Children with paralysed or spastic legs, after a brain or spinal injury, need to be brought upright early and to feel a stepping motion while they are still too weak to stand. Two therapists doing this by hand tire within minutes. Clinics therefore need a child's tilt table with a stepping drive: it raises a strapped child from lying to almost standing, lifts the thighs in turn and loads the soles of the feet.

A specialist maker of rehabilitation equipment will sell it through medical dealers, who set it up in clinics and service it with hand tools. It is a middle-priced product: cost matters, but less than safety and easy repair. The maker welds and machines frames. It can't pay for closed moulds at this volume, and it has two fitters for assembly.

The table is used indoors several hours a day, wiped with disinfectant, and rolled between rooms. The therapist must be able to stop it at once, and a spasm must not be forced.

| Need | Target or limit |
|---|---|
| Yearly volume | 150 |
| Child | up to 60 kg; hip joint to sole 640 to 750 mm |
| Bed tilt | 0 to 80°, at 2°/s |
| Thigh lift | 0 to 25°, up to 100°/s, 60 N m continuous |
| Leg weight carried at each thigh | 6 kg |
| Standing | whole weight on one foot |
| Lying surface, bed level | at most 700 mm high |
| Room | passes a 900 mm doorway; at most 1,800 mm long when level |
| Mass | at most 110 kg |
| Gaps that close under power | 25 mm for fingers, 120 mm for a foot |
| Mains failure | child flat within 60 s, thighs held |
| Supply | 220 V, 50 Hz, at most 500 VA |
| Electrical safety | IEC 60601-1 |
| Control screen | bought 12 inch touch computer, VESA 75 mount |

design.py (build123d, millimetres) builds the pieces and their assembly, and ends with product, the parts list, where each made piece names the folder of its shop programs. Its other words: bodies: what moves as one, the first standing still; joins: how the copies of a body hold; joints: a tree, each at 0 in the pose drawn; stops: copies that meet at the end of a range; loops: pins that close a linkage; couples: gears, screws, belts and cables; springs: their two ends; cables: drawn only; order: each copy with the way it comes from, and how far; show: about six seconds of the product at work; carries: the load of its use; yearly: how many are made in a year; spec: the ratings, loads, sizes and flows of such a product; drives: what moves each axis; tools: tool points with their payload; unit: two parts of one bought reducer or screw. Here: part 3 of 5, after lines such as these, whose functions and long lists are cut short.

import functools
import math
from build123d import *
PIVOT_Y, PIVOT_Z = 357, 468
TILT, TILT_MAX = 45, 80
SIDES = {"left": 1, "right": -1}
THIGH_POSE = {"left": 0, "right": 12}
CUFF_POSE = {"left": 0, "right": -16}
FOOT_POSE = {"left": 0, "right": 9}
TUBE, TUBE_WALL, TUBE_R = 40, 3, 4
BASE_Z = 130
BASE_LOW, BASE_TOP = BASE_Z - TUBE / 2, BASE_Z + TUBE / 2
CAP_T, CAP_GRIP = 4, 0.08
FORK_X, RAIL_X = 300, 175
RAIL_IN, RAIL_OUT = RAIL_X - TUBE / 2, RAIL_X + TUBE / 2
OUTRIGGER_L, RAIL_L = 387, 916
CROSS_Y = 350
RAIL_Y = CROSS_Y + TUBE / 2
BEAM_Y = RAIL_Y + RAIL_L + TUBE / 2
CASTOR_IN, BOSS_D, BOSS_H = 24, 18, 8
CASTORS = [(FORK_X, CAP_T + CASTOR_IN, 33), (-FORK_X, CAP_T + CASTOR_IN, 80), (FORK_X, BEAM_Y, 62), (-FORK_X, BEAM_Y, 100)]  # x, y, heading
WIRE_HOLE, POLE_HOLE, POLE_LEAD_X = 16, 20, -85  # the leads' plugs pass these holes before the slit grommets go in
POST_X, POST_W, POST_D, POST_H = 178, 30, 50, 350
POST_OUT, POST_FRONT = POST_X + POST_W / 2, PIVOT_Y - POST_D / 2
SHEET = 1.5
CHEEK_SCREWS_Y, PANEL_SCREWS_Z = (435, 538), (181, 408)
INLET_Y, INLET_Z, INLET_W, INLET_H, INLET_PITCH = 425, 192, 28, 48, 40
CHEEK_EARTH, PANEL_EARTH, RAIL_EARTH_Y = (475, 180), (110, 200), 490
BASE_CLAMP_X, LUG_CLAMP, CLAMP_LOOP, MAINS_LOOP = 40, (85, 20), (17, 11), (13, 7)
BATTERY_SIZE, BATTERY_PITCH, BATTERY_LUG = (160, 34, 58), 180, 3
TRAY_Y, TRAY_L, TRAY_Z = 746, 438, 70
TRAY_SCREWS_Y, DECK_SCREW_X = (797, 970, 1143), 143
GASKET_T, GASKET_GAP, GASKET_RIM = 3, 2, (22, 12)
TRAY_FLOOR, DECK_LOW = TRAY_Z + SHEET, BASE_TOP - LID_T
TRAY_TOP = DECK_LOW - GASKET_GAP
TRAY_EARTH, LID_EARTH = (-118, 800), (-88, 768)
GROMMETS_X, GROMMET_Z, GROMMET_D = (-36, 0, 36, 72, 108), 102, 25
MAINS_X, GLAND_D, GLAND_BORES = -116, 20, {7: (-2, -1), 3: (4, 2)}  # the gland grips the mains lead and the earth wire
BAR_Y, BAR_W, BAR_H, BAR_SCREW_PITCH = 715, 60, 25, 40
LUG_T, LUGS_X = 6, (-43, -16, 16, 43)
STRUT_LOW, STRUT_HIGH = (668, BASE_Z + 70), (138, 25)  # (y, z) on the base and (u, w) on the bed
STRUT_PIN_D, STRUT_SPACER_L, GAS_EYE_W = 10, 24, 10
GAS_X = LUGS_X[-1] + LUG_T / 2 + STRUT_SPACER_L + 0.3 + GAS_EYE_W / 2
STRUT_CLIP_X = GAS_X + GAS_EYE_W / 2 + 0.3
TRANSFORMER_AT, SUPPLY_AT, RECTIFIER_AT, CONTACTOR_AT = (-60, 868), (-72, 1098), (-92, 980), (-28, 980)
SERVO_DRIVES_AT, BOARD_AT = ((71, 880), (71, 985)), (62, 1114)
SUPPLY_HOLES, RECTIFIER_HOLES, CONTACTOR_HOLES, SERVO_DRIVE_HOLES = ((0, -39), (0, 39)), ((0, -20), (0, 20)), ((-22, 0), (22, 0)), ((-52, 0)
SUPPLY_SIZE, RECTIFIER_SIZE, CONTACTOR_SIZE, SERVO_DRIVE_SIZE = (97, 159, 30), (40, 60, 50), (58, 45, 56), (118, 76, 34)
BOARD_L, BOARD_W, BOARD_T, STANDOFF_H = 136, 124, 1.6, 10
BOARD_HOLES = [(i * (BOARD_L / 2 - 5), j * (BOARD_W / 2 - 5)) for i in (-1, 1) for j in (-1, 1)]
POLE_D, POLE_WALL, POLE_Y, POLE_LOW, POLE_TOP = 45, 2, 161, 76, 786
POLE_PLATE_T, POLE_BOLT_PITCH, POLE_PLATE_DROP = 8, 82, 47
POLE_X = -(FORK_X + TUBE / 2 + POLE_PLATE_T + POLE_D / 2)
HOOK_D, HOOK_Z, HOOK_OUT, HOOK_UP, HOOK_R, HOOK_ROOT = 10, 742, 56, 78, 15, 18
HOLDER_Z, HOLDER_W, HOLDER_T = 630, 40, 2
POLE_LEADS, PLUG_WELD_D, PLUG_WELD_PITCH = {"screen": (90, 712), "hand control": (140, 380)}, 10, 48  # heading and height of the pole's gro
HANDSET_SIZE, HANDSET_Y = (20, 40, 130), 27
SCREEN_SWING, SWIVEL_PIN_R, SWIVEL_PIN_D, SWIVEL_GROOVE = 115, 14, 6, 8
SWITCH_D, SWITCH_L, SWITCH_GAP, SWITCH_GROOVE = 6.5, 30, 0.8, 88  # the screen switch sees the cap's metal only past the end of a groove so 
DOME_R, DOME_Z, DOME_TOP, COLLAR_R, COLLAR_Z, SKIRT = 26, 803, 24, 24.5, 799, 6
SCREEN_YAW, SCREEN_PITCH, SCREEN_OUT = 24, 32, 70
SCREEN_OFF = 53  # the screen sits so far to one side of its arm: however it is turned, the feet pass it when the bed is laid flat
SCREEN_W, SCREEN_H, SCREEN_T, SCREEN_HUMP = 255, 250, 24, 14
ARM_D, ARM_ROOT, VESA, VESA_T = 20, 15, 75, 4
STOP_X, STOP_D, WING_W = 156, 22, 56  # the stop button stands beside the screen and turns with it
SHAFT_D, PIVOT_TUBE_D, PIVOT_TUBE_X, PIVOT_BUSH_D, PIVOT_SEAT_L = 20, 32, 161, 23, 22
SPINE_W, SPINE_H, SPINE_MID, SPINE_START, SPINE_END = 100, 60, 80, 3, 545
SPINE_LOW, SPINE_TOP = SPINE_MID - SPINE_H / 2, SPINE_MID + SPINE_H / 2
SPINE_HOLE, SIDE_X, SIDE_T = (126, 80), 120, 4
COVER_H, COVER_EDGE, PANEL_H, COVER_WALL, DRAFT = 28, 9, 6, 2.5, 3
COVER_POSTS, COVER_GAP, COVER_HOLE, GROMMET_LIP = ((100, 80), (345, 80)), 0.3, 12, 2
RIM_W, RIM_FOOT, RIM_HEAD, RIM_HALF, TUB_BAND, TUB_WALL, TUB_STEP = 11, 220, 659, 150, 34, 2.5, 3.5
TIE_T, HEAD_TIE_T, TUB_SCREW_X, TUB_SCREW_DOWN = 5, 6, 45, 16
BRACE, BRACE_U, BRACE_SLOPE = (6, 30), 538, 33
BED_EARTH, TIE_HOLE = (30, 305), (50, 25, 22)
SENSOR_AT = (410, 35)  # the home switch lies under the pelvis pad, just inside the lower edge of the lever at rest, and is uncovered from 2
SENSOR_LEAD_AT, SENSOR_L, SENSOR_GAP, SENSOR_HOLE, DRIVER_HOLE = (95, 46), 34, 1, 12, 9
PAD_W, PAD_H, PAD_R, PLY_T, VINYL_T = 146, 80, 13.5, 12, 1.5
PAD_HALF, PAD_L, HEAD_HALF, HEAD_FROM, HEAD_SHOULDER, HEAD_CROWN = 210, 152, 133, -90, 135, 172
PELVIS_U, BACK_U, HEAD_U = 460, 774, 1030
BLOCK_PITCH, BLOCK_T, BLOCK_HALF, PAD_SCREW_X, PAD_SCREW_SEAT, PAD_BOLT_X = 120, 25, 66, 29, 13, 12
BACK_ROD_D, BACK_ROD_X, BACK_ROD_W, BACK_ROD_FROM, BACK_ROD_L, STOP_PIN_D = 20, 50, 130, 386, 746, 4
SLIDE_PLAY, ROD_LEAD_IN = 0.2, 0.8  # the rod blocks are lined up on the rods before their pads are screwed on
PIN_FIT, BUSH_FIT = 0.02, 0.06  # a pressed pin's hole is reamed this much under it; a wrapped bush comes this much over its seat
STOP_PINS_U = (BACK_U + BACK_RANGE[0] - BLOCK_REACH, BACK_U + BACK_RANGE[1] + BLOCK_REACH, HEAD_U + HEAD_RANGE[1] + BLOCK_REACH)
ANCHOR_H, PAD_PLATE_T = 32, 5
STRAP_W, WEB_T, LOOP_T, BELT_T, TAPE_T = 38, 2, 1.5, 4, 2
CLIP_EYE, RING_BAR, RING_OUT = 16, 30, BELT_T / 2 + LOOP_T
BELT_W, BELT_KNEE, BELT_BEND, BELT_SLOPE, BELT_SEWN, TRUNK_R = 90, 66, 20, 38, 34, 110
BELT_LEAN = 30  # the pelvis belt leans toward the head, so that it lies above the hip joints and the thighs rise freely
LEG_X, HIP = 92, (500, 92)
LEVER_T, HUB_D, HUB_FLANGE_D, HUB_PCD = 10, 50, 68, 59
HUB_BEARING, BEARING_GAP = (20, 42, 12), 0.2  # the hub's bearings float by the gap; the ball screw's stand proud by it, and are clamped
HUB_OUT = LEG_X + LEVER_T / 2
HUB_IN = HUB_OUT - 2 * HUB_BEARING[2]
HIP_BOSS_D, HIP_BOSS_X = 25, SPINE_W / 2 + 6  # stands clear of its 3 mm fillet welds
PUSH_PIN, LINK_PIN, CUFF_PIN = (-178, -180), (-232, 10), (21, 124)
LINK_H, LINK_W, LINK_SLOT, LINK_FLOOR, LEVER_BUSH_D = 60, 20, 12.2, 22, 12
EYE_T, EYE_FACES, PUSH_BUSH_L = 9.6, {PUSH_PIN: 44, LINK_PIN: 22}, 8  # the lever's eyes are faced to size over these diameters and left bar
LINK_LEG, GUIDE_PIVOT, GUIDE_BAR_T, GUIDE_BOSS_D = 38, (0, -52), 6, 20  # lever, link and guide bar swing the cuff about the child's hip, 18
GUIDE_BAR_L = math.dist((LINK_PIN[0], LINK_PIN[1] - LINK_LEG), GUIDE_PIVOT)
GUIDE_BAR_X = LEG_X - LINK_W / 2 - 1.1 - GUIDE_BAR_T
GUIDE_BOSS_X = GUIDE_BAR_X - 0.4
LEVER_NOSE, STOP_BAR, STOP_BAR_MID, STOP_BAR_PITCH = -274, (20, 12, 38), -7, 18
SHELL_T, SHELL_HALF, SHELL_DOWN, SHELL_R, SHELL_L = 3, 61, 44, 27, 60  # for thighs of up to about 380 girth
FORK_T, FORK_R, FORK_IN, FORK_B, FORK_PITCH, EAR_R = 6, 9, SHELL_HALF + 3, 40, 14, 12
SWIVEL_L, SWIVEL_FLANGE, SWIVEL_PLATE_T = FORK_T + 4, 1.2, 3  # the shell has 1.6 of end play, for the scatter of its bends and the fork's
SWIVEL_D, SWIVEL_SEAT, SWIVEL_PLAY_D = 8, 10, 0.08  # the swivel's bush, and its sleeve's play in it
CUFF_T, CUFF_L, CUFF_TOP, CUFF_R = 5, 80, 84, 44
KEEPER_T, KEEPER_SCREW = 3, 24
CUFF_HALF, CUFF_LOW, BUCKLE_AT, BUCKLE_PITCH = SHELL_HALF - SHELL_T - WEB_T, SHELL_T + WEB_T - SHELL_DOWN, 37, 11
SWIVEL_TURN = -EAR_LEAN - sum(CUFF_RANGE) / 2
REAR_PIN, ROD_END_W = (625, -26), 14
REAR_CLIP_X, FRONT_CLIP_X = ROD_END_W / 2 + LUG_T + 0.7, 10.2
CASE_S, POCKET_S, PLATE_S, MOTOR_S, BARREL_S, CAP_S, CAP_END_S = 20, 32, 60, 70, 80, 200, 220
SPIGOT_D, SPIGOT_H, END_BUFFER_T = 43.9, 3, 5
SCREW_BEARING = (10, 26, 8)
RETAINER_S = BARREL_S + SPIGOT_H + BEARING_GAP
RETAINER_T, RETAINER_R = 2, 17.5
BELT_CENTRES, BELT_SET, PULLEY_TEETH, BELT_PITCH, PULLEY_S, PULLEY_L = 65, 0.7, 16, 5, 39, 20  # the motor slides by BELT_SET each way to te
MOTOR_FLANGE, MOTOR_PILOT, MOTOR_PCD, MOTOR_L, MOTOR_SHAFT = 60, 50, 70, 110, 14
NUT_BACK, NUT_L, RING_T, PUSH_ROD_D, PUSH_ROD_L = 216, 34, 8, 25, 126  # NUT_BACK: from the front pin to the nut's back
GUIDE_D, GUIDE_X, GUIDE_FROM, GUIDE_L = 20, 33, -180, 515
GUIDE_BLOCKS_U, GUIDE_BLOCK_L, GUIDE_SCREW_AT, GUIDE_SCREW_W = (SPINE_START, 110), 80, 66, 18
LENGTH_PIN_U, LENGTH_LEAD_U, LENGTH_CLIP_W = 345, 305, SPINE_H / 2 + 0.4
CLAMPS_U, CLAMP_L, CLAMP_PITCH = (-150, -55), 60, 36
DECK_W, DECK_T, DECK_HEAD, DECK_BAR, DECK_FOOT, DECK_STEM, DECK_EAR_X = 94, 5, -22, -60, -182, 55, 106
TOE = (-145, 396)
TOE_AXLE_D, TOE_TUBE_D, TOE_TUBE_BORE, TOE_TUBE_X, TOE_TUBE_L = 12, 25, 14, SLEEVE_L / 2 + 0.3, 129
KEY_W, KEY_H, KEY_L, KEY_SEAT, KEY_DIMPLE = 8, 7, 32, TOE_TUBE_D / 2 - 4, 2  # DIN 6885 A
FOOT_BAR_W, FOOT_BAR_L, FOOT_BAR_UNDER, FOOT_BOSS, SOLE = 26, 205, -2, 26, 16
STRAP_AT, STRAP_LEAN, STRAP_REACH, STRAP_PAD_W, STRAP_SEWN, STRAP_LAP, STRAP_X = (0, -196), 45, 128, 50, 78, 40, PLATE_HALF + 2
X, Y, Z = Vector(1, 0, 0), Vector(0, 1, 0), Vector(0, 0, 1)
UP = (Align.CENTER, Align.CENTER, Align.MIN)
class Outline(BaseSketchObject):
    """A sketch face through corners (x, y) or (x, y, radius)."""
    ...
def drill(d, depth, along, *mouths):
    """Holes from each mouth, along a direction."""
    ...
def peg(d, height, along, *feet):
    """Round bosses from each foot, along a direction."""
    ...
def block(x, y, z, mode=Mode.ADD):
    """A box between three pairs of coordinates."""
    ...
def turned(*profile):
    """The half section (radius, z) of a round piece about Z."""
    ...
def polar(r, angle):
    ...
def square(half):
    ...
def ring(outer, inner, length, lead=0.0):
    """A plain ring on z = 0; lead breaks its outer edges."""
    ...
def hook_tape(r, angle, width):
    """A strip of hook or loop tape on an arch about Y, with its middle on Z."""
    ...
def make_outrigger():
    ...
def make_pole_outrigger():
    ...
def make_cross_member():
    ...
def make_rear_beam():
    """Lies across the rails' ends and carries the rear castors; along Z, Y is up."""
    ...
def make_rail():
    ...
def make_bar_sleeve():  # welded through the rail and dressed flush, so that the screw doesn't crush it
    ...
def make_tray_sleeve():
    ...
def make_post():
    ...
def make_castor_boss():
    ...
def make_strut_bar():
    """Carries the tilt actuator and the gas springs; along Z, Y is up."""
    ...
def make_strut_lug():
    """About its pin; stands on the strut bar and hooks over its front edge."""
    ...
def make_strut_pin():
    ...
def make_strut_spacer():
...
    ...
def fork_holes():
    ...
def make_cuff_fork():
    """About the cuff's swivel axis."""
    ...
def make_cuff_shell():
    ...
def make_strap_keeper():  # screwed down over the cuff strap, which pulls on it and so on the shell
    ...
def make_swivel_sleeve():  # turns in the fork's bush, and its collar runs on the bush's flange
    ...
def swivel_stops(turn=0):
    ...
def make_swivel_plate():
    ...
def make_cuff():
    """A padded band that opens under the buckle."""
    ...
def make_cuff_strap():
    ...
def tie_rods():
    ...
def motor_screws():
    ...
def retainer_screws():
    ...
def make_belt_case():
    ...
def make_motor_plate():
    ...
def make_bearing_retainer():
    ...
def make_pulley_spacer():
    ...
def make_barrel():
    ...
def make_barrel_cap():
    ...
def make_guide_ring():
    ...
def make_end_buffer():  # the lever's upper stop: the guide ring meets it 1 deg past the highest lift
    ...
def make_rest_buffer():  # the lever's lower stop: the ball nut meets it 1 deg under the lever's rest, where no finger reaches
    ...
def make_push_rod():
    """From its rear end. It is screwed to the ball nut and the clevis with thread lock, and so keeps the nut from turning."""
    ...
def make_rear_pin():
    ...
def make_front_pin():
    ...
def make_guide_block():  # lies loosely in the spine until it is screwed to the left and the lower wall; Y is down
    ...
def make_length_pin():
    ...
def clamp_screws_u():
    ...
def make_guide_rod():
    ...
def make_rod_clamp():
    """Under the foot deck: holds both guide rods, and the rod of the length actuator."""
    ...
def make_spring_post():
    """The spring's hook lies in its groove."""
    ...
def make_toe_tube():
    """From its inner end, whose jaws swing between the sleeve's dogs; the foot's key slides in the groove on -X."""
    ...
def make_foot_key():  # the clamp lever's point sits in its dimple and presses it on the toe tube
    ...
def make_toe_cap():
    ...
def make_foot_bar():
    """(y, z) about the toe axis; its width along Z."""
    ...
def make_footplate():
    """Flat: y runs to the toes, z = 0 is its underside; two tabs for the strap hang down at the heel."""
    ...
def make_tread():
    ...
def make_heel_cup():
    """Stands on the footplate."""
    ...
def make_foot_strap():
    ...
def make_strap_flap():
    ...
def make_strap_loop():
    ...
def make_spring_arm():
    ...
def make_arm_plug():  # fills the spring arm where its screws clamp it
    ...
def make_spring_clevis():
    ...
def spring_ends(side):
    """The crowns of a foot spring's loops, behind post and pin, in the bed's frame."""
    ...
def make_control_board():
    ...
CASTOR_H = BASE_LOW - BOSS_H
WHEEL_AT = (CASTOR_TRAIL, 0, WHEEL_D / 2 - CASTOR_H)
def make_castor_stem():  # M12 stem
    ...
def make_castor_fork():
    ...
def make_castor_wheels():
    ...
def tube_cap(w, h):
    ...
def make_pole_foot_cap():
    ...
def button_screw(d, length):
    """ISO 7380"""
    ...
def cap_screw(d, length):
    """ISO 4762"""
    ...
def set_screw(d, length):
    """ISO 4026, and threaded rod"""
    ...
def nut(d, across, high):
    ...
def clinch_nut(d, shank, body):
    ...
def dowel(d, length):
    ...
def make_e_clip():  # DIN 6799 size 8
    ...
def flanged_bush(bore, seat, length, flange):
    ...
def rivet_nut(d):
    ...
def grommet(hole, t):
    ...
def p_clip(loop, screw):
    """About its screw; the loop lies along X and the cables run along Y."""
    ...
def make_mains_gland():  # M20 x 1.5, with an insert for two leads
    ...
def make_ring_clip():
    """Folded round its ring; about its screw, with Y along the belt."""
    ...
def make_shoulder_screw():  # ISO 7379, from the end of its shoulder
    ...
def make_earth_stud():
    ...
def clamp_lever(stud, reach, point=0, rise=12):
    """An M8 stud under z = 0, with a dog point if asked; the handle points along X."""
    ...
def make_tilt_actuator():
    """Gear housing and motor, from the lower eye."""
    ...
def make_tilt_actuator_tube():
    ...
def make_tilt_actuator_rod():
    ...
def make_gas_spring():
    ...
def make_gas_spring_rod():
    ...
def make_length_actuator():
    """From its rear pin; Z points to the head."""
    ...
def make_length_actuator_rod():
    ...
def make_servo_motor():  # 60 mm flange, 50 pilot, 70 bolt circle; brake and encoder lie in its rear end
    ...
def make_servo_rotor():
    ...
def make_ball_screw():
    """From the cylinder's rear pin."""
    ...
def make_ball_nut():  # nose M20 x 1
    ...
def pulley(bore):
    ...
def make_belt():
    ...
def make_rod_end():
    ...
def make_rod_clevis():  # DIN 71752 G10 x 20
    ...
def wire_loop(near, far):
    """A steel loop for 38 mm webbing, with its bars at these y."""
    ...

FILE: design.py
def make_screen():
    """From the middle of its VESA face."""
    with BuildPart() as piece:
        with BuildSketch():
            RectangleRounded(SCREEN_W - 70, SCREEN_H - 80, 14)
        extrude(amount=SCREEN_HUMP, taper=-25)
        with BuildSketch(Plane.XY.offset(SCREEN_HUMP)):
            RectangleRounded(SCREEN_W, SCREEN_H, 3)
        extrude(amount=SCREEN_T)
        block((3 - SCREEN_W / 2, SCREEN_W / 2 - 3), (3 - SCREEN_H / 2, SCREEN_H / 2 - 3), (SCREEN_HUMP + SCREEN_T - 3, 60), Mode.SUBTRACT)
        drill(4, 10, Z, *square(VESA / 2))
        peg(12, 5, -Z, (40, -64, 0))  # socket
    return piece.part


SCREEN_PANE = (SCREEN_W - 32, SCREEN_H - 58)


def make_screen_bezel():
    with BuildPart() as piece:
        with BuildSketch():
            Rectangle(SCREEN_W - 6, SCREEN_H - 6)
            with Locations((0, 10)):
                Rectangle(*SCREEN_PANE, mode=Mode.SUBTRACT)
        extrude(amount=3)
        block((-SCREEN_W / 2, SCREEN_W / 2), (15 - SCREEN_H / 2, 20 - SCREEN_H / 2), (2, 3), Mode.SUBTRACT)
        with BuildSketch(Plane.XY.offset(3)):  # keys
            with Locations((0, 9 - SCREEN_H / 2)):
                with GridLocations(18, 1, 5, 1):
                    SlotOverall(12, 4)
                with Locations((-54, 0)):
                    Circle(2.5)
        extrude(amount=1)
    return piece.part


def make_screen_pane():
    with BuildPart() as piece:
        Box(*SCREEN_PANE, 1.5, align=UP)
    return piece.part


def make_stop_button():  # M22 x 1 neck
    with BuildPart() as piece:
        revolve(turned((0, 22), (17, 20, 4), (17, 12), (8, 11), (8, 5), (14, 5), (14, 0), (STOP_D / 2, 0), (STOP_D / 2, -14), (0, -14)), Axis.Z)
    return piece.part


def make_stop_contacts():  # screwed on the button's neck
    with BuildPart() as piece:
        revolve(turned((STOP_D / 2, 0), (16, 0), (16, 32, 4), (5, 32), (5, 38), (0, 38), (0, 13), (STOP_D / 2, 13)), Axis.Z)
    return piece.part


def make_hand_control():
    """About the holder's edge, which its clip grips; the keys face -X."""
    thick, wide, long = HANDSET_SIZE
    back, top = -3, 6
    with BuildPart() as piece:
        block((back - thick, back), (-wide / 2, wide / 2), (top - long, top))
        fillet(piece.edges().filter_by(Axis.X), 6)
        block((back, 7), (6, 16), (-HOLDER_T - 2, 2))
        block((0, 7), (6, 16), (0.04 - HOLDER_T, -0.04), Mode.SUBTRACT)
        peg(12, 1.5, -X, *[(back - thick, s * 9, z) for s in (-1, 1) for z in (-56, -80)])  # tilt and leg length, each way
        peg(20, 6, -X, (back - thick, 0, -20))  # stop
        peg(9, 14, -Z, (back - thick / 2, 0, top - long))
    return piece.part


def make_battery():
    long, wide, high = BATTERY_SIZE
    with BuildPart() as piece:
        Box(*BATTERY_SIZE, align=UP)
        fillet(piece.edges().filter_by(Axis.Z), 4)
        with BuildSketch():
            SlotCenterToCenter(BATTERY_PITCH, 18)
        extrude(amount=BATTERY_LUG)
        drill(4.5, BATTERY_LUG, Z, *[(s * BATTERY_PITCH / 2, 0, 0) for s in (-1, 1)])
        peg(10, 6, Y, (0, wide / 2, high / 2))  # socket
    return piece.part


def make_mains_inlet():  # IEC 60320 C14 with fuse drawer and rocker switch
    with BuildPart() as piece:
        with BuildSketch():
            Outline((15, 29, 2), (-15, 29, 2), (-27, 0, 5), (-15, -29, 2), (15, -29, 2), (27, 0, 5))
        extrude(amount=3)
        with BuildSketch():
            RectangleRounded(INLET_W - 0.5, INLET_H - 0.5, 2)
        extrude(amount=-42)
        with BuildSketch(Plane.XY.offset(3)):
            Outline((12, -22), (12, -11), (7, -6), (-7, -6), (-12, -11), (-12, -22))
        extrude(amount=-17, mode=Mode.SUBTRACT)
        for x, y in ((-7, -16), (7, -16), (0, -12)):
            block((x - 1, x + 1), (y - 2, y + 2), (-14, 0))
        block((-10, 10), (-3, 5), (3, 4))
        block((-9, 9), (10, 22), (3, 6))
        drill(3.4, 3, Z, (-INLET_PITCH / 2, 0), (INLET_PITCH / 2, 0))
    return piece.part


def make_transformer():
    with BuildPart() as piece:
        revolve(turned((4, 0), (68, 0, 12), (68, 60, 12), (0, 60), (0, 25), (4, 25)), Axis.Z)
        block((-68, -40), (-62, 62), (14, 40))  # terminals, under their cover
    return piece.part


def boxed_unit(size, holes, fins=0):
    """A unit on the tray's floor, with M4 threads underneath."""
    with BuildPart() as piece:
        Box(*size, align=UP)
        chamfer(piece.edges().filter_by(Axis.Z), 2)
        if fins:
            with BuildSketch(Plane.XY.offset(size[2])):
                with GridLocations(1, 8, 1, fins):
                    Rectangle(size[0] - 30, 4)
            extrude(amount=-4, mode=Mode.SUBTRACT)
        drill(4, 9, Z, *holes)
    return piece.part


def make_earth_lug():
    with BuildPart() as piece:
        with BuildSketch():
            Circle(5)
            Outline((0, -2), (16, -2), (16, 2), (0, 2))
            Circle(2.65, mode=Mode.SUBTRACT)
        extrude(amount=1)
        block((9, 16), (-2, 2), (0, 4))
    return piece.part


# ================================================================ places
def on(at, along, x=None):
    """Stands a piece's Z along a direction."""
    return Location(Plane(origin=at, z_dir=along, x_dir=x))


def edgewise(x, y=0, z=0):
    """For a plate drawn as (y, z): its thickness runs along +x."""
    return on((x, y, z), X, Y)


def up(z):
    return Location((0, 0, z))


def bed_at(tilt):
    return Location((0, PIVOT_Y, PIVOT_Z), (tilt, 0, 0))


def strut_line(tilt):
    return (bed_at(tilt) * Location((0, *STRUT_HIGH))).position - Vector(0, *STRUT_LOW)


def cylinder_line(lift):
    return (Location((0, *HIP), (-lift, 0, 0)) * Location((0, *PUSH_PIN))).position - Vector(0, *REAR_PIN)


def guide_line(lift):
    """From the guide bar's pivot to its pin in the link."""
    u, w, _ = link_pin(lift) + Vector(polar(LINK_LEG, link_turn(lift) - lift - 90)) - Vector(GUIDE_PIVOT)
    return Vector(0, u, w)


LR = (1, -1)
BED = bed_at(TILT)

STRUTS = [on((x, *STRUT_LOW), strut_line(TILT), X) for x in (0, GAS_X, -GAS_X)]  # actuator, left and right gas spring
STRUT_PINS = [Location((0, *STRUT_LOW)), BED * Location((0, *STRUT_HIGH))]
LEVERS = [BED * Location((s * LEG_X, *HIP), (-THIGH_POSE[side], 0, 0)) for side, s in SIDES.items()]
LINKS = [lever * Location((0, *LINK_PIN), (link_turn(THIGH_POSE[side]), 0, 0)) for lever, side in zip(LEVERS, SIDES)]
FORKS = [link * Location((0, *CUFF_PIN)) for link in LINKS]
CUFFS = [fork * Rot(CUFF_POSE[side], 0, 0) for fork, side in zip(FORKS, SIDES)]
GUIDE_AXIS = BED * Location((0, *HIP)) * Location((0, *GUIDE_PIVOT))
GUIDE_BARS = [GUIDE_AXIS * on((s * GUIDE_BAR_X, 0, 0), s * X, guide_line(THIGH_POSE[side])) for side, s in SIDES.items()]
GUIDE_PINS = [link * Location((s * (LINK_W / 2 + 0.15 - REAR_CLIP_X), 0, -LINK_LEG)) for link, s in zip(LINKS, LR)]
BUCKLES = [place * on((s * (CUFF_HALF + 2 * WEB_T), 0, BUCKLE_AT), s * X, s * Y) for place, s in zip(CUFFS, LR)]
CUFF_TAPES = [place * Location((s * (CUFF_HALF - CUFF_R), 0, CUFF_TOP - CUFF_R), (0, s * 45, 0)) for place, s in zip(CUFFS, LR)]
CYLINDERS = [BED * on((s * LEG_X, *REAR_PIN), cylinder_line(THIGH_POSE[side]), X) for side, s in SIDES.items()]
RODS = [cylinder * up(cylinder_line(THIGH_POSE[side]).length) for cylinder, side in zip(CYLINDERS, SIDES)]
MOTORS = [cylinder * Location((0, -BELT_CENTRES, MOTOR_S)) for cylinder in CYLINDERS]
TOE_AXIS = BED * Location((0, *TOE))
FEET = [TOE_AXIS * Location((s * LEG_X, 0, 0), (FOOT_POSE[side], 0, 0)) for side, s in SIDES.items()]
SOLES = [foot * on((0, SOLE, 0), Y, -X) for foot in FEET]
TOE_TUBES = [foot * on((s * (TOE_TUBE_X - LEG_X), 0, 0), s * X, Y) for foot, s in zip(FEET, LR)]
STRAPS = [foot * Location((0, *STRAP_AT), (-STRAP_LEAN, 0, 0)) for foot in FEET]
FOOT_LEVERS = [foot * on((0, KEY_DIMPLE - KEY_SEAT - KEY_H - 16, 0), -Y, (-1, 0, 0.35)) for foot in FEET]
PADS = [BED * Location((0, u, PAD_W)) for u in (PELVIS_U, BACK_U, HEAD_U)]
BELTS = [pad * Location((0, 0, ANCHOR_H), (-lean, 0, 0)) for pad, lean in zip(PADS, (BELT_LEAN, 0))]
BELT_CLIPS, STRAP_CLIPS = [[place * on((s * x, 0, 0), s * X, s * Y) for place in places for s in LR] for places, x in ((BELTS, PAD_HALF), (STRAPS, STRAP_X))]
PAD_LEVERS = [BED * on((-BACK_ROD_X, u - BLOCK_PITCH / 2, BACK_ROD_W - (BACK_ROD_D - SLIDE_PLAY) / 2 - 12), -Z, -X) for u in (BACK_U, HEAD_U)]
POLE = Location((POLE_X, POLE_Y, 0))
DOME = POLE * Location((0, 0, DOME_Z), (0, 0, SCREEN_YAW))
SCREEN_ARM = DOME * on((0, 0, 0), (polar(1, SCREEN_PITCH)[0], 0, polar(1, SCREEN_PITCH)[1]), Y)
SCREEN = SCREEN_ARM * Location((SCREEN_OFF, 0, 0))
POLE_GROMMETS = [POLE * on((*polar(POLE_D / 2, heading), z), -Vector(polar(1, heading))) for heading, z in POLE_LEADS.values()]
HANDSET = POLE * Location((-HOLDER_W / 2, HANDSET_Y, HOLDER_Z))
STOP_BUTTON = SCREEN * Location((STOP_X, 0, SCREEN_OUT))
GLAND = on((MAINS_X, TRAY_Y, GROMMET_Z), -Y, X)
MAINS_CLAMP = on((-RAIL_IN, CHEEK_SCREWS_Y[1], BASE_Z), X, -Z)
BATTERY_SCREWS = [Location((s * BATTERY_PITCH / 2, CROSS_Y, BASE_TOP)) for s in LR]
INLET = on((-RAIL_OUT - SHEET, INLET_Y, INLET_Z), -X, -Y)
CASTOR_PLACES = [Location((x, y, CASTOR_H), (0, 0, heading)) for x, y, heading in CASTORS]
REAR_CAPS = [*[on((s * FORK_X, CAP_T + OUTRIGGER_L, BASE_Z), Y, X) for s in LR], *[on((s * (FORK_X + CASTOR_IN), BEAM_Y, BASE_Z), s * X, Y) for s in LR]]
EARTH_SCREWS = {"bed": BED * on((*BED_EARTH, SPINE_LOW), -Z, -Y), "base": on((-RAIL_IN, CHEEK_SCREWS_Y[0], BASE_Z), X, Y), "to bed": on((RAIL_IN, RAIL_EARTH_Y, BASE_Z), -X, -Z),
                "to panel": on((RAIL_IN, CHEEK_SCREWS_Y[0], BASE_Z), -X, Z), "to cheek": on((RAIL_IN, CHEEK_SCREWS_Y[1], BASE_Z), -X, Z)}
EARTH_STUDS = {"left cheek": on((RAIL_OUT, *CHEEK_EARTH), -X, Z), "right cheek": on((-RAIL_OUT, *CHEEK_EARTH), X, Z), "panel": on((PANEL_EARTH[0], POST_FRONT - SHEET, PANEL_EARTH[1]), Y, Z),
               "deck": on((*LID_EARTH, DECK_LOW), -Z, X), "tray": on((*TRAY_EARTH, TRAY_FLOOR), Z, -Y), "to deck": on((*LID_EARTH, TRAY_FLOOR), Z, X)}
EARTHS = {**EARTH_SCREWS, **{name: place * up(1) for name, place in EARTH_STUDS.items()}}
CHEEK_SCREWS = [on((s * RAIL_OUT, y, BASE_Z), s * X) for s in LR for y in CHEEK_SCREWS_Y]
PANEL_SCREWS = [on((s * POST_X, POST_FRONT, z), -Y) for s in LR for z in PANEL_SCREWS_Z]
SENSOR_X = LEG_X + LEVER_T / 2 + SENSOR_GAP
CABLE_CLAMPS = [*[BED * on((s * (LUGS_X[-1] + LUG_T / 2), *LUG_CLAMP), s * X, Z) for s in LR], *[on((s * BASE_CLAMP_X, RAIL_Y, BASE_Z), Y, s * X) for s in LR],
                *[on((x - CLAMP_LOOP[0], BAR_Y, BASE_Z - BAR_H / 2), -Z, X) for x in GROMMETS_X]]
SPRINGS = [BED * on(a, b - a, X.cross(b - a)) for a, b in map(spring_ends, SIDES)]

if __name__ == "__main__":
    # pieces with more than one copy
    rail, post, castor_boss, strut_lug, strut_pin, strut_spacer, hook = make_rail(), make_post(), make_castor_boss(), make_strut_lug(), make_strut_pin(), make_strut_spacer(), make_hook()
    castor_stem, castor_fork, castor_wheels, cable_clamp, e_clip, earth_lug = make_castor_stem(), make_castor_fork(), make_castor_wheels(), p_clip(CLAMP_LOOP, 4), make_e_clip(), make_earth_lug()
    bar_sleeve, tray_sleeve, earth_stud, belt_flap, strap_flap = make_bar_sleeve(), make_tray_sleeve(), make_earth_stud(), make_belt_flap(), make_strap_flap()
    cuff_link, guide_bar, shoulder_screw, link_bush, foot_key, arm_plug = make_cuff_link(), make_guide_bar(), make_shoulder_screw(), flanged_bush(STRUT_PIN_D, LEVER_BUSH_D, 5, 18), make_foot_key(), make_arm_plug()
    square_cap, post_cap, servo_drive = tube_cap(TUBE, TUBE), tube_cap(POST_W, POST_D), boxed_unit(SERVO_DRIVE_SIZE, SERVO_DRIVE_HOLES, 9)
    spine_lug, side_plate, cylinder_lug, pivot_bush, cover_post = make_spine_lug(), make_side_plate(), make_cylinder_lug(), flanged_bush(SHAFT_D, PIVOT_BUSH_D, 21.5, 30), make_cover_post()
    gas_spring, gas_spring_rod, home_switch, rest_buffer, swivel_bush = make_gas_spring(), make_gas_spring_rod(), dowel(8, SENSOR_L), make_rest_buffer(), flanged_bush(SWIVEL_D, SWIVEL_SEAT, 5.5, 15)
    pad_wood, pad_filling, pad_vinyl, pad_steel, trunk_belt = make_pad_board(), make_pad_foam(), make_pad_cover(), make_pad_plate(), make_trunk_belt()
    belt_loop, strap_loop, ring_clip, anchor_ring, strap_keeper, end_buffer = make_belt_loop(), make_strap_loop(), make_ring_clip(), wire_loop(CLIP_EYE, RING_BAR), make_strap_keeper(), make_end_buffer()
    rod_block, back_rod, pad_lever = make_rod_block(), make_back_rod(), clamp_lever(12, 90)
    thigh_lever, stop_bar, lever_hub, hub_ring, hub_spacer = make_thigh_lever(), make_stop_bar(), make_lever_hub(), make_hub_ring(), make_hub_spacer()
    cuff_fork, cuff_shell, swivel_sleeve, swivel_plate, cuff, cuff_strap, buckle = make_cuff_fork(), make_cuff_shell(), make_swivel_sleeve(), make_swivel_plate(), make_cuff(), make_cuff_strap(), wire_loop(-BUCKLE_PITCH, 0)
    belt_case, motor_plate, bearing_retainer, pulley_spacer, barrel, barrel_cap = make_belt_case(), make_motor_plate(), make_bearing_retainer(), make_pulley_spacer(), make_barrel(), make_barrel_cap()
    guide_ring, push_rod, rear_pin, front_pin, rod_end, rod_clevis = make_guide_ring(), make_push_rod(), make_rear_pin(), make_front_pin(), make_rod_end(), make_rod_clevis()
    servo_motor, servo_rotor, ball_screw, ball_nut, belt, motor_pulley, screw_pulley = make_servo_motor(), make_servo_rotor(), make_ball_screw(), make_ball_nut(), make_belt(), pulley(MOTOR_SHAFT), pulley(SCREW_BEARING[0])
    spring_post, guide_block, guide_rod, rod_clamp, toe_tube, toe_cap, foot_lever = make_spring_post(), make_guide_block(), make_guide_rod(), make_rod_clamp(), make_toe_tube(), make_toe_cap(), clamp_lever(16, 62, 4)
    foot_bar, footplate, tread, heel_cup, foot_strap, spring_arm, spring_clevis = make_foot_bar(), make_footplate(), make_tread(), make_heel_cup(), make_foot_strap(), make_spring_arm(), make_spring_clevis()
    assembly = Compound(children=[
        # base
        edgewise(0, CROSS_Y, BASE_Z) * make_cross_member(),  # Cross member-1
        on((FORK_X, CAP_T, BASE_Z), Y, X) * make_outrigger(),  # Outrigger-1
        on((-FORK_X, CAP_T, BASE_Z), Y, X) * make_pole_outrigger(),  # Pole outrigger-1
        *[on((s * RAIL_X, RAIL_Y, BASE_Z), Y, X) * rail for s in LR],  # Rail
        edgewise(0, BEAM_Y, BASE_Z) * make_rear_beam(),  # Rear beam-1
        *[Location((s * POST_X, PIVOT_Y, BASE_TOP)) * post for s in LR],  # Post
        *[on((s * RAIL_OUT, BAR_Y + j * BAR_SCREW_PITCH / 2, BASE_Z), -s * X) * bar_sleeve for s in LR for j in LR],  # Bar sleeve
        *[on((s * RAIL_OUT, y, BASE_Z), -s * X) * tray_sleeve for s in LR for y in TRAY_SCREWS_Y],  # Tray sleeve
        *[place * Rot(180, 0, 0) * rivet_nut(5) for place in (*EARTH_SCREWS.values(), *CHEEK_SCREWS, *PANEL_SCREWS)],  # Rivet nut
        *[place * Rot(180, 0, 0) * rivet_nut(4) for place in CABLE_CLAMPS[2:4]],  # Cable clamp nut
        *[place * Rot(180, 0, 0) * rivet_nut(4) for place in BATTERY_SCREWS],  # Battery nut
        MAINS_CLAMP * Rot(180, 0, 0) * rivet_nut(5),  # Mains clamp nut-1
        *[Location((x, y, BASE_LOW)) * castor_boss for x, y, _ in CASTORS],  # Castor boss
        *[place * castor_stem for place in CASTOR_PLACES],  # Castor stem
        *[place * castor_fork for place in CASTOR_PLACES],  # Castor fork
        *[place * on(WHEEL_AT, Y) * castor_wheels for place in CASTOR_PLACES],  # Castor wheels
        *[on((s * FORK_X, CAP_T, BASE_Z), -Y, X) * square_cap for s in LR],  # Front cap
        *[place * square_cap for place in REAR_CAPS],  # Rear cap
        *[Location((s * POST_X, PIVOT_Y, BASE_TOP + POST_H)) * post_cap for s in LR],  # Post cap
        edgewise(0, BAR_Y, BASE_Z) * make_strut_bar(),  # Strut bar-1
        *[edgewise(x - LUG_T / 2, *STRUT_LOW) * strut_lug for x in LUGS_X],  # Strut lug
        *[on((s * RAIL_OUT, BAR_Y + j * BAR_SCREW_PITCH / 2, BASE_Z), s * X) * ring(16, 8.4, 1.6) for s in LR for j in LR],  # Bar washer
        *[on((s * (RAIL_OUT + 1.6), BAR_Y + j * BAR_SCREW_PITCH / 2, BASE_Z), s * X) * button_screw(8, 55) for s in LR for j in LR],  # Bar screw
        edgewise(RAIL_OUT, POST_FRONT, BASE_LOW) * make_left_cheek(),  # Left cheek-1
        edgewise(-RAIL_OUT, POST_FRONT, BASE_LOW) * make_right_cheek(),  # Right cheek-1
        *[place * up(SHEET) * button_screw(5, 12) for place in CHEEK_SCREWS],  # Cheek screw
        on((0, POST_FRONT - SHEET, BASE_TOP + 1), -Y, X) * make_front_panel(),  # Front panel-1
        *[place * up(2 * SHEET) * button_screw(5, 12) for place in PANEL_SCREWS],  # Panel screw
        INLET * make_mains_inlet(),  # Mains inlet-1
        *[INLET * Location((s * INLET_PITCH / 2, 0, 3)) * button_screw(3, 10) for s in LR],  # Inlet screw
        *[INLET * on((s * INLET_PITCH / 2, 0, -SHEET), -Z) * nut(3, 5.5, 2.4) for s in LR],  # Inlet nut
        *[place * earth_lug for place in EARTHS.values()],  # Earth lug
        *[place * up(1) * button_screw(5, 12) for place in EARTH_SCREWS.values()],  # Earth screw
        *[place * earth_stud for place in EARTH_STUDS.values()],  # Earth stud
        *[place * up(2) * nut(5, 8, 4.7) for place in EARTH_STUDS.values()],  # Earth nut
        # tray and electrics
        Location((0, TRAY_Y, TRAY_Z)) * make_tray(),  # Tray-1
        *[on((s * (RAIL_IN - SHEET), y, BASE_Z), -s * X) * clinch_nut(5, 6.4, 8.7) for s in LR for y in TRAY_SCREWS_Y],  # Tray nut
        *[on((s * RAIL_OUT, y, BASE_Z), s * X) * button_screw(5, 45) for s in LR for y in TRAY_SCREWS_Y],  # Tray screw
        Location((0, TRAY_Y, DECK_LOW)) * make_deck(),  # Deck-1
        Location((0, TRAY_Y, DECK_LOW - GASKET_T)) * make_deck_gasket(),  # Deck gasket-1
        *[on((s * DECK_SCREW_X, y, TRAY_TOP - SHEET), -Z) * clinch_nut(4, 5.4, 7.9) for s in LR for y in TRAY_SCREWS_Y],  # Deck nut
        *[Location((s * DECK_SCREW_X, y, BASE_TOP)) * button_screw(4, 10) for s in LR for y in TRAY_SCREWS_Y],  # Deck screw
        *[on((x, TRAY_Y, GROMMET_Z), Y) * grommet(GROMMET_D, SHEET) for x in GROMMETS_X],  # Grommet
        GLAND * make_mains_gland(),  # Mains gland-1
        GLAND * up(-SHEET - 5) * nut(GLAND_D, 24, 5),  # Gland nut-1
        MAINS_CLAMP * p_clip(MAINS_LOOP, 5),  # Mains clamp-1
        MAINS_CLAMP * up(2) * button_screw(5, 12),  # Mains clamp screw-1
        Location((0, CROSS_Y, BASE_TOP)) * make_battery(),  # Battery-1
        *[place * up(BATTERY_LUG) * button_screw(4, 12) for place in BATTERY_SCREWS],  # Battery screw
        *[BED * tie_hole(s) * grommet(TIE_HOLE[2], TIE_T) for s in LR],  # Tie grommet
        *[BED * on((s * SIDE_X, *SENSOR_LEAD_AT), s * X) * grommet(SENSOR_HOLE, SIDE_T) for s in LR],  # Plate grommet
        *[place * grommet(WIRE_HOLE, POLE_WALL + 1.5) for place in POLE_GROMMETS],  # Pole grommet
        on((POLE_LEAD_X, RAIL_Y, BASE_Z), -Y) * grommet(WIRE_HOLE + 8, TUBE_WALL),  # Base grommet-1
        BED * Location((0, LENGTH_LEAD_U, SPINE_LOW)) * grommet(WIRE_HOLE, TUBE_WALL),  # Spine grommet-1
        POLE * on((POLE_D / 2 - POLE_WALL - 2, 0, BASE_Z), X) * ring(POLE_HOLE + 0.6, POLE_HOLE - 3, 25),  # Lead bush-1
        *[place * cable_clamp for place in CABLE_CLAMPS],  # Cable clamp
        *[place * up(2) * button_screw(4, 8) for place in CABLE_CLAMPS],  # Cable clamp screw
        Location((*TRANSFORMER_AT, TRAY_FLOOR)) * make_transformer(),  # Isolating transformer-1
        on((*TRANSFORMER_AT, TRAY_Z), -Z) * button_screw(8, 20),  # Transformer screw-1
        Location((*SUPPLY_AT, TRAY_FLOOR)) * boxed_unit(SUPPLY_SIZE, SUPPLY_HOLES, 12),  # Power supply-1
        Location((*RECTIFIER_AT, TRAY_FLOOR)) * boxed_unit(RECTIFIER_SIZE, RECTIFIER_HOLES),  # Rectifier-1
        Location((*CONTACTOR_AT, TRAY_FLOOR)) * boxed_unit(CONTACTOR_SIZE, CONTACTOR_HOLES),  # Contactor-1
        *[Location((*at, TRAY_FLOOR)) * servo_drive for at in SERVO_DRIVES_AT],  # Servo drive
        *[on((*at, TRAY_Z), -Z) * button_screw(4, 8) for at in unit_screws()],  # Unit screw
        *[Location((BOARD_AT[0] + x, BOARD_AT[1] + y, TRAY_Z)) * ring(4.2, 3, STANDOFF_H) for x, y in BOARD_HOLES],  # Standoff
        Location((*BOARD_AT, TRAY_Z + STANDOFF_H)) * make_control_board(),  # Control board-1
        *[Location((BOARD_AT[0] + x, BOARD_AT[1] + y, TRAY_Z + STANDOFF_H + BOARD_T)) * button_screw(3, 10) for x, y in BOARD_HOLES],  # Board screw
        # pole
        POLE * up(POLE_LOW) * make_pole(),  # Pole-1
        POLE * up(POLE_LOW) * make_pole_foot_cap(),  # Pole foot cap-1
        edgewise(POLE_X + POLE_D / 2, POLE_Y, BASE_Z) * make_pole_plate(),  # Pole plate-1
        edgewise(TUBE_WALL - FORK_X - TUBE / 2, POLE_Y, BASE_Z) * make_pole_nut_plate(),  # Pole nut plate-1
        *[on((POLE_X + POLE_D / 2, POLE_Y + s * POLE_BOLT_PITCH / 2, BASE_Z), -X) * button_screw(8, 20) for s in LR],  # Pole screw
        *[POLE * Location((0, 0, HOOK_Z), (0, 0, s * 90)) * hook for s in LR],  # Hook
        POLE * Location((0, POLE_D / 2, HOLDER_Z)) * make_holder(),  # Holder-1
        DOME * up(POLE_TOP - DOME_Z - 20) * make_pole_plug(),  # Pole plug-1
        DOME * Location((-SWIVEL_PIN_R, 0, POLE_TOP - DOME_Z - 12)) * dowel(SWIVEL_PIN_D, 16),  # Screen stop pin-1
        DOME * Location((SWIVEL_PIN_R, 0, POLE_TOP - DOME_Z - SWITCH_GAP - SWITCH_L)) * dowel(SWITCH_D, SWITCH_L),  # Screen switch-1
        DOME * make_pole_cap(),  # Pole cap-1
        DOME * Location((0, 0, DOME_TOP), (0, 0, 190)) * clamp_lever(55, 88, rise=6),  # Pole clamp lever-1
        SCREEN_ARM * up(ARM_ROOT) * make_screen_arm(),  # Screen arm-1
        SCREEN * up(SCREEN_OUT - VESA_T) * make_screen_plate(),  # Screen plate-1
        SCREEN * up(SCREEN_OUT) * make_screen(),  # Screen-1
        SCREEN * up(SCREEN_OUT + SCREEN_HUMP + SCREEN_T - 3) * make_screen_bezel(),  # Screen bezel-1
        SCREEN * Location((0, 10, SCREEN_OUT + SCREEN_HUMP + SCREEN_T - 3)) * make_screen_pane(),  # Screen pane-1
        *[SCREEN * on((x, y, SCREEN_OUT - VESA_T), -Z) * button_screw(4, 10) for x, y in square(VESA / 2)],  # Screen screw
        STOP_BUTTON * make_stop_button(),  # Emergency stop button-1
        STOP_BUTTON * on((0, 0, -VESA_T), -Z) * make_stop_contacts(),  # Stop contact block-1
        HANDSET * make_hand_control(),  # Hand control-1
        # tilt axis and struts
        edgewise(0, PIVOT_Y, PIVOT_Z) * make_pivot_shaft(),  # Pivot shaft-1
        *[on((s * POST_OUT, PIVOT_Y, PIVOT_Z), s * X) * ring(30, 10.5, 2.5) for s in LR],  # Pivot washer
        *[on((s * (POST_OUT + 2.5), PIVOT_Y, PIVOT_Z), s * X) * button_screw(10, 20) for s in LR],  # Pivot screw
        *[BED * on((s * PIVOT_TUBE_X, 0, 0), s * X) * pivot_bush for s in LR],  # Pivot bush
        STRUTS[0] * make_tilt_actuator(),  # Tilt actuator-1
        STRUTS[0] * up(78) * make_tilt_actuator_tube(),  # Tilt actuator tube-1
        STRUTS[0] * up(strut_line(TILT).length) * make_tilt_actuator_rod(),  # Tilt actuator rod-1
        *[place * gas_spring for place in STRUTS[1:]],  # Gas spring
        *[place * up(strut_line(TILT).length) * gas_spring_rod for place in STRUTS[1:]],  # Gas spring rod
        *[place * edgewise(0) * strut_pin for place in STRUT_PINS],  # Strut pin
        *[place * on((s * (LUGS_X[-1] + LUG_T / 2), 0, 0), s * X) * strut_spacer for place in STRUT_PINS for s in LR],  # Strut spacer
        *[place * on((s * (STRUT_CLIP_X + 0.05), 0, 0), s * X, Z) * e_clip for place in STRUT_PINS for s in LR],  # Strut clip
        # bed frame and covers
        BED * on((0, SPINE_START, SPINE_MID), Y, X) * make_spine(),  # Spine-1
        BED * on((0, SPINE_END, SPINE_MID), Y, X) * tube_cap(SPINE_W, SPINE_H),  # Spine cap-1
        BED * on((0, SPINE_START, SPINE_MID), Y, -X) * make_spine_collar(),  # Spine collar-1
        BED * up(SPINE_TOP) * make_spine_cover(),  # Spine cover-1
        BED * edgewise(0) * make_pivot_tube(),  # Pivot tube-1
        *[BED * edgewise(x - LUG_T / 2) * spine_lug for x in LUGS_X],  # Spine lug
        *[BED * edgewise(x) * side_plate for x in (SIDE_X, -SIDE_X - SIDE_T)],  # Side plate
        BED * edgewise(-HIP_BOSS_X, *HIP) * make_hip_boss(),  # Hip boss-1
        BED * make_foot_tie(),  # Foot tie-1
        BED * on((0, BRACE_U, SPINE_LOW), (0, *polar(1, -BRACE_SLOPE)), (0, *polar(1, 90 - BRACE_SLOPE))) * make_tie_brace(),  # Tie brace-1
        BED * on((0, tub_end(1, 0), RIM_W), (0, *polar(1, 180 - DRAFT)), X) * make_head_tie(),  # Head tie-1
        *[BED * edgewise(s * LEG_X + j * (ROD_END_W / 2 + 0.3 + LUG_T / 2) - LUG_T / 2, *REAR_PIN) * cylinder_lug for s in LR for j in LR],  # Cylinder lug
        *[BED * on((s * SENSOR_X, *SENSOR_AT), s * X) * home_switch for s in LR],  # Home switch
        *[BED * on((s * SIDE_X, *SENSOR_AT), -s * X) * nut(8, 13, 4) for s in LR],  # Switch nut

        BED * edgewise(SIDE_X + SIDE_T + COVER_GAP) * make_left_cover(),  # Left cover-1
        BED * edgewise(-SIDE_X - SIDE_T - COVER_GAP) * make_right_cover(),  # Right cover-1
        *[BED * on((s * (SIDE_X + SIDE_T), *at), s * X) * cover_post for s in LR for at in COVER_POSTS],  # Cover post
        *[BED * on((s * (SIDE_X + SIDE_T), *at), -s * X) * grommet(COVER_HOLE, SIDE_T) for s in LR for at in COVER_POSTS],  # Cover grommet
        BED * make_drive_housing(),  # Drive housing-1
        *[BED * tub_screw(end, s) * button_screw(5, 10) for end in (-1, 1) for s in LR],  # Housing screw
        # pads
        *[pad * pad_wood for pad in PADS[:2]],  # Pad board
        *[pad * pad_filling for pad in PADS[:2]],  # Pad foam
        *[pad * pad_vinyl for pad in PADS[:2]],  # Pad cover
        *[pad * up(PLY_T) * pad_steel for pad in PADS[:2]],  # Pad plate
        PADS[2] * make_head_board(),  # Head board-1
        PADS[2] * make_head_foam(),  # Head foam-1
        PADS[2] * make_head_cover(),  # Head cover-1
        PADS[2] * up(PLY_T) * make_head_plate(),  # Head plate-1
        *[pad * on((0, (j * BLOCK_PITCH - BLOCK_T) / 2, SPINE_TOP - PAD_W), Y, -X) * rod_block for pad in PADS for j in (-1, 1)],  # Rod block
        *[pad * on((x, y, SPINE_TOP - PAD_W + PAD_SCREW_SEAT), -Z) * cap_screw(5, 40) for pad in PADS for x, y in pad_screws()],  # Pad screw
        *[BED * on((i * PAD_BOLT_X, PELVIS_U + j * BLOCK_PITCH / 2, SPINE_TOP - TUBE_WALL), -Z) * cap_screw(8, 25) for i in LR for j in LR],  # Pad bolt
        *[BED * on((s * BACK_ROD_X, BACK_ROD_FROM, BACK_ROD_W), Y, X) * back_rod for s in LR],  # Back rod
        *[BED * on((i * BACK_ROD_X, PELVIS_U + j * BLOCK_PITCH / 2, BACK_ROD_W - (BACK_ROD_D - SLIDE_PLAY) / 2 - 8), -Z) * set_screw(8, 8) for i in LR for j in LR],  # Rod set screw
        *[BED * on((s * BACK_ROD_X - 15, u, BACK_ROD_W), X) * dowel(STOP_PIN_D, 30) for u in STOP_PINS_U for s in LR],  # Rod stop pin
        *[place * pad_lever for place in PAD_LEVERS],  # Pad clamp lever
        *[pad * on((x, y, 0), -Z) * ring(15, 5.3, 1.2) for pad in PADS[:2] for x, y in ear_screws()],  # Ear washer
        *[pad * on((x, y, -1.2), -Z) * button_screw(5, 18) for pad in PADS[:2] for x, y in ear_screws()],  # Ear screw
        *[place * ring_clip for place in BELT_CLIPS],  # Belt clip
        *[place * up(RING_OUT) * anchor_ring for place in BELT_CLIPS],  # Belt ring
        *[place * up(3) * button_screw(5, 10) for place in BELT_CLIPS],  # Belt screw
        *[place * on((0, 0, 0), Z, -s * X) * belt_loop for place in BELTS for s in LR],  # Belt loop
        *[place * trunk_belt for place in BELTS],  # Trunk belt
        *[place * Rot(0, 0, 180) * belt_flap for place in BELTS],  # Belt flap
        *[place * Location(trunk_centre()) * hook_tape(TRUNK_R + BELT_T, 2 * BELT_SLOPE, 75) for place in BELTS],  # Belt loop tape
        *[place * Location(trunk_centre()) * hook_tape(TRUNK_R + BELT_T + TAPE_T, 2 * BELT_SLOPE, 75) for place in BELTS],  # Belt hook tape
        # thigh levers and cuffs
        BED * edgewise(0, *HIP) * make_hip_axle(),  # Hip axle-1
        *[BED * on((s * HIP_BOSS_X, *HIP), s * X) * hub_spacer for s in LR],  # Hub spacer
        *[BED * on((s * (HUB_IN + k * HUB_BEARING[2]), *HIP), s * X) * ring(27, HUB_BEARING[0], HUB_BEARING[2]) for s in LR for k in (0, 1)],  # Hub bearing inner
        *[BED * on((s * (HUB_IN + k * HUB_BEARING[2]), *HIP), s * X) * ring(HUB_BEARING[1], 27.6, HUB_BEARING[2], 0.3) for s in LR for k in (0, 1)],  # Hub bearing outer
        *[BED * on((s * HUB_OUT, *HIP), s * X) * ring(24, 8.4, 2) for s in LR],  # Axle washer
        *[BED * on((s * (HUB_OUT + 2), *HIP), s * X) * button_screw(8, 20) for s in LR],  # Axle screw
        *[lever * edgewise(-LEVER_T / 2) * thigh_lever for lever in LEVERS],  # Thigh lever
        *[lever * on((s * LEVER_T / 2, 0, 0), s * X, Y) * lever_hub for lever, s in zip(LEVERS, LR)],  # Lever hub
        *[lever * on((s * LEVER_T / 2, 0, 0), s * X, Y) * hub_ring for lever, s in zip(LEVERS, LR)],  # Hub ring
        *[lever * on((s * (LEVER_T / 2 + RETAINER_T), *at), s * X) * cap_screw(4, 20) for lever, s in zip(LEVERS, LR) for at in hub_screws()],  # Hub screw
        *[lever * on((0, LEVER_NOSE - STOP_BAR[0] / 2, STOP_BAR_MID), Z, Y) * stop_bar for lever in LEVERS],  # Stop bar
        *[lever * on((0, LEVER_NOSE - STOP_BAR[0], STOP_BAR_MID + j * STOP_BAR_PITCH / 2), -Y) * button_screw(5, 30) for lever in LEVERS for j in LR],  # Stop bar screw
        *[lever * edgewise(-PUSH_BUSH_L / 2, *PUSH_PIN) * ring(LEVER_BUSH_D + BUSH_FIT, STRUT_PIN_D, PUSH_BUSH_L, 0.3) for lever in LEVERS],  # Push bush
        *[lever * on((s * EYE_T / 2, *LINK_PIN), s * X) * link_bush for lever in LEVERS for s in LR],  # Link bush
        *[link * edgewise(0) * cuff_link for link in LINKS],  # Cuff link
        *[link * edgewise(0) * front_pin for link in LINKS],  # Link pin
        *[link * on((s * (FRONT_CLIP_X + 0.05), 0, 0), s * X, -Z) * e_clip for link in LINKS for s in LR],  # Link clip
        GUIDE_AXIS * edgewise(0) * make_guide_boss(),  # Guide boss-1
        *[place * on((0, 0, (s < 0) * GUIDE_BAR_T), s * Z, X) * guide_bar for place, s in zip(GUIDE_BARS, LR)],  # Guide bar
        *[place * Location((x, 0, GUIDE_BAR_T)) * link_bush for place in GUIDE_BARS for x in (0, GUIDE_BAR_L)],  # Guide bush
        *[GUIDE_AXIS * on((s * GUIDE_BOSS_X, 0, 0), s * X) * shoulder_screw for s in LR],  # Shoulder screw
        *[place * edgewise(0) * rear_pin for place in GUIDE_PINS],  # Guide pin
        *[place * on((s * (REAR_CLIP_X + 0.05), 0, 0), s * X, Z) * e_clip for place in GUIDE_PINS for s in LR],  # Guide clip
        *[place * cuff_fork for place in FORKS],  # Cuff fork
        *[link * Location((0, j * FORK_PITCH / 2, LINK_H + FORK_T)) * button_screw(5, 18) for link in LINKS for j in LR],  # Fork screw
        *[place * on((s * (FORK_IN + FORK_T), *at), s * X) * button_screw(5, 6) for place, s in zip(FORKS, LR) for at in fork_holes()[1:]],  # Fork side screw
        *[place * on((s * FORK_IN, 0, 0), -s * X) * swivel_bush for place in FORKS for s in LR],  # Swivel bush
        *[place * cuff_shell for place in CUFFS],  # Cuff shell
        *[place * on((s * SHELL_HALF, 0, 0), s * X) * swivel_sleeve for place in CUFFS for s in LR],  # Swivel sleeve
        *[place * edgewise(s * (SHELL_HALF + SWIVEL_L + SWIVEL_PLATE_T / 2) - SWIVEL_PLATE_T / 2) * Rot(0, 0, SWIVEL_TURN) * swivel_plate for place in CUFFS for s in LR],  # Swivel plate
        *[place * on((s * (SHELL_HALF + SWIVEL_L + SWIVEL_PLATE_T), *at), -s * X) * dowel(STOP_PIN_D, 16) for place in CUFFS for s in LR for at in swivel_stops(SWIVEL_TURN)],  # Swivel stop pin
        *[place * on((s * (SHELL_HALF + SWIVEL_L + SWIVEL_PLATE_T), 0, 0), s * X) * button_screw(5, 18) for place in CUFFS for s in LR],  # Swivel screw
        *[place * on((s * (SHELL_HALF - SHELL_T), 0, 0), -s * X) * clinch_nut(5, 6.4, 8.7) for place in CUFFS for s in LR],  # Swivel nut
        *[place * on((0, 0, 0), Z, s * X) * cuff for place, s in zip(CUFFS, LR)],  # Cuff
        *[place * on((0, 0, 0), Z, s * X) * cuff_strap for place, s in zip(CUFFS, LR)],  # Cuff strap
        *[place * buckle for place in BUCKLES],  # Buckle
        *[place * hook_tape(CUFF_R + WEB_T, 90, STRAP_W) for place in CUFF_TAPES],  # Cuff loop tape
        *[place * hook_tape(CUFF_R + WEB_T + TAPE_T, 90, STRAP_W) for place in CUFF_TAPES],  # Cuff hook tape
        *[place * up(CUFF_LOW) * strap_keeper for place in CUFFS],  # Strap keeper
        *[place * on((x, y, -SHELL_DOWN), -Z) * button_screw(4, 8) for place in CUFFS for x, y in square(KEEPER_SCREW)],  # Keeper screw
        # electric cylinders
        *[place * rod_end for place in CYLINDERS],  # Rod end
        *[place * up(CASE_S - 5) * nut(10, 16, 5) for place in CYLINDERS],  # Rod end nut
        *[place * edgewise(0) * rear_pin for place in CYLINDERS],  # Rear pin
        *[place * on((s * (REAR_CLIP_X + 0.05), 0, 0), s * X, -Y) * e_clip for place in CYLINDERS for s in LR],  # Rear clip
        *[place * up(CASE_S) * belt_case for place in CYLINDERS],  # Belt case
        *[place * up(PLATE_S) * motor_plate for place in CYLINDERS],  # Motor plate
        *[place * up(RETAINER_S - k * SCREW_BEARING[2]) * ring(15.1, SCREW_BEARING[0], SCREW_BEARING[2]) for place in CYLINDERS for k in (2, 1)],  # Screw bearing inner
        *[place * up(RETAINER_S - k * SCREW_BEARING[2]) * ring(SCREW_BEARING[1], 15.7, SCREW_BEARING[2], 0.3) for place in CYLINDERS for k in (2, 1)],  # Screw bearing outer
        *[place * up(RETAINER_S) * bearing_retainer for place in CYLINDERS],  # Bearing retainer
        *[place * Location((*at, RETAINER_S + RETAINER_T)) * button_screw(3, 8) for place in CYLINDERS for at in retainer_screws()],  # Retainer screw
        *[place * up(RETAINER_S + RETAINER_T) * rest_buffer for place in CYLINDERS],  # Rest buffer
        *[place * ball_screw for place in CYLINDERS],  # Ball screw
        *[place * up(PULLEY_S + PULLEY_L) * pulley_spacer for place in CYLINDERS],  # Pulley spacer
        *[place * up(PULLEY_S) * screw_pulley for place in CYLINDERS],  # Screw pulley
        *[place * up(PULLEY_S - 4) * nut(8, 13, 4) for place in CYLINDERS],  # Screw lock nut
        *[place * on((SCREW_BEARING[0] / 2 + 4.5, 0, PULLEY_S + 3.5), X) * set_screw(4, 5) for place in CYLINDERS],  # Screw pulley set screw
        *[place * servo_motor for place in MOTORS],  # Servo motor
        *[place * servo_rotor for place in MOTORS],  # Servo rotor
        *[place * Location((*at, MOTOR_S + 7)) * ring(9, 4.3, 0.8) for place in CYLINDERS for at in motor_screws()],  # Motor washer
        *[place * Location((*at, MOTOR_S + 7.8)) * cap_screw(4, 16) for place in CYLINDERS for at in motor_screws()],  # Motor screw
        *[place * up(PULLEY_S - MOTOR_S) * motor_pulley for place in MOTORS],  # Motor pulley
        *[place * on((MOTOR_SHAFT / 2 + 4.5, 0, PULLEY_S - MOTOR_S + 3.5), X) * set_screw(4, 5) for place in MOTORS],  # Motor pulley set screw
        *[place * up(PULLEY_S + 9) * belt for place in CYLINDERS],  # Toothed belt
        *[place * up(BARREL_S) * barrel for place in CYLINDERS],  # Barrel
        *[place * up(CAP_S) * barrel_cap for place in CYLINDERS],  # Barrel cap
        *[place * up(CAP_S - SPIGOT_H - END_BUFFER_T) * end_buffer for place in CYLINDERS],  # End buffer
        *[place * up(CAP_END_S - 20) * ring(PUSH_ROD_D + 3 + BUSH_FIT, PUSH_ROD_D + 0.02, 20, 0.4) for place in CYLINDERS],  # Rod bush
        *[place * on((*at, CASE_S - 6), -Z) * set_screw(4, 200) for place in CYLINDERS for at in tie_rods()],  # Tie rod
        *[place * on((*at, CASE_S), -Z) * nut(4, 7, 3.2) for place in CYLINDERS for at in tie_rods()],  # Tie rod nut
        *[place * up(-NUT_BACK) * ball_nut for place in RODS],  # Ball nut
        *[place * up(NUT_L - NUT_BACK) * guide_ring for place in RODS],  # Guide ring
        *[place * up(NUT_L + RING_T - NUT_BACK) * push_rod for place in RODS],  # Push rod
        *[place * up(-45) * nut(10, 16, 5) for place in RODS],  # Clevis nut
        *[place * rod_clevis for place in RODS],  # Rod clevis
        *[place * edgewise(0) * front_pin for place in RODS],  # Front pin
        *[place * on((s * (FRONT_CLIP_X + 0.05), 0, 0), s * X, -Z) * e_clip for place in RODS for s in LR],  # Front clip
        # leg length
        *[BED * on((0, u, SPINE_MID), Y, X) * guide_block for u in GUIDE_BLOCKS_U],  # Guide block
        *[BED * on((SPINE_W / 2, *at), X) * button_screw(5, 16) for at in guide_screws()],  # Guide screw
        *[BED * on((*at, SPINE_LOW), -Z) * button_screw(5, 14) for at in seat_screws()],  # Seat screw
        BED * on((0, LENGTH_PIN_U, SPINE_MID), Y, X) * make_length_actuator(),  # Length actuator-1
        BED * on((0, clamp_screws_u()[-1], SPINE_MID), Y, X) * make_length_actuator_rod(),  # Length actuator rod-1
        BED * Location((0, LENGTH_PIN_U, SPINE_MID)) * make_length_pin(),  # Length pin-1
        *[BED * on((0, LENGTH_PIN_U, SPINE_MID + s * (LENGTH_CLIP_W + 0.05)), s * Z, X) * e_clip for s in LR],  # Length clip
        *[BED * on((s * GUIDE_X, GUIDE_FROM, SPINE_MID), Y, X) * guide_rod for s in LR],  # Guide rod
        *[BED * on((0, u - CLAMP_L / 2, SPINE_MID), Y, -X) * rod_clamp for u in CLAMPS_U],  # Rod clamp
        *[BED * Location((s * GUIDE_X, u, DECK_W + DECK_T)) * button_screw(6, 25) for s in LR for u in clamp_screws_u()],  # Clamp screw
        BED * Location((0, clamp_screws_u()[-1], DECK_W + DECK_T)) * button_screw(6, 35),  # Eye screw-1
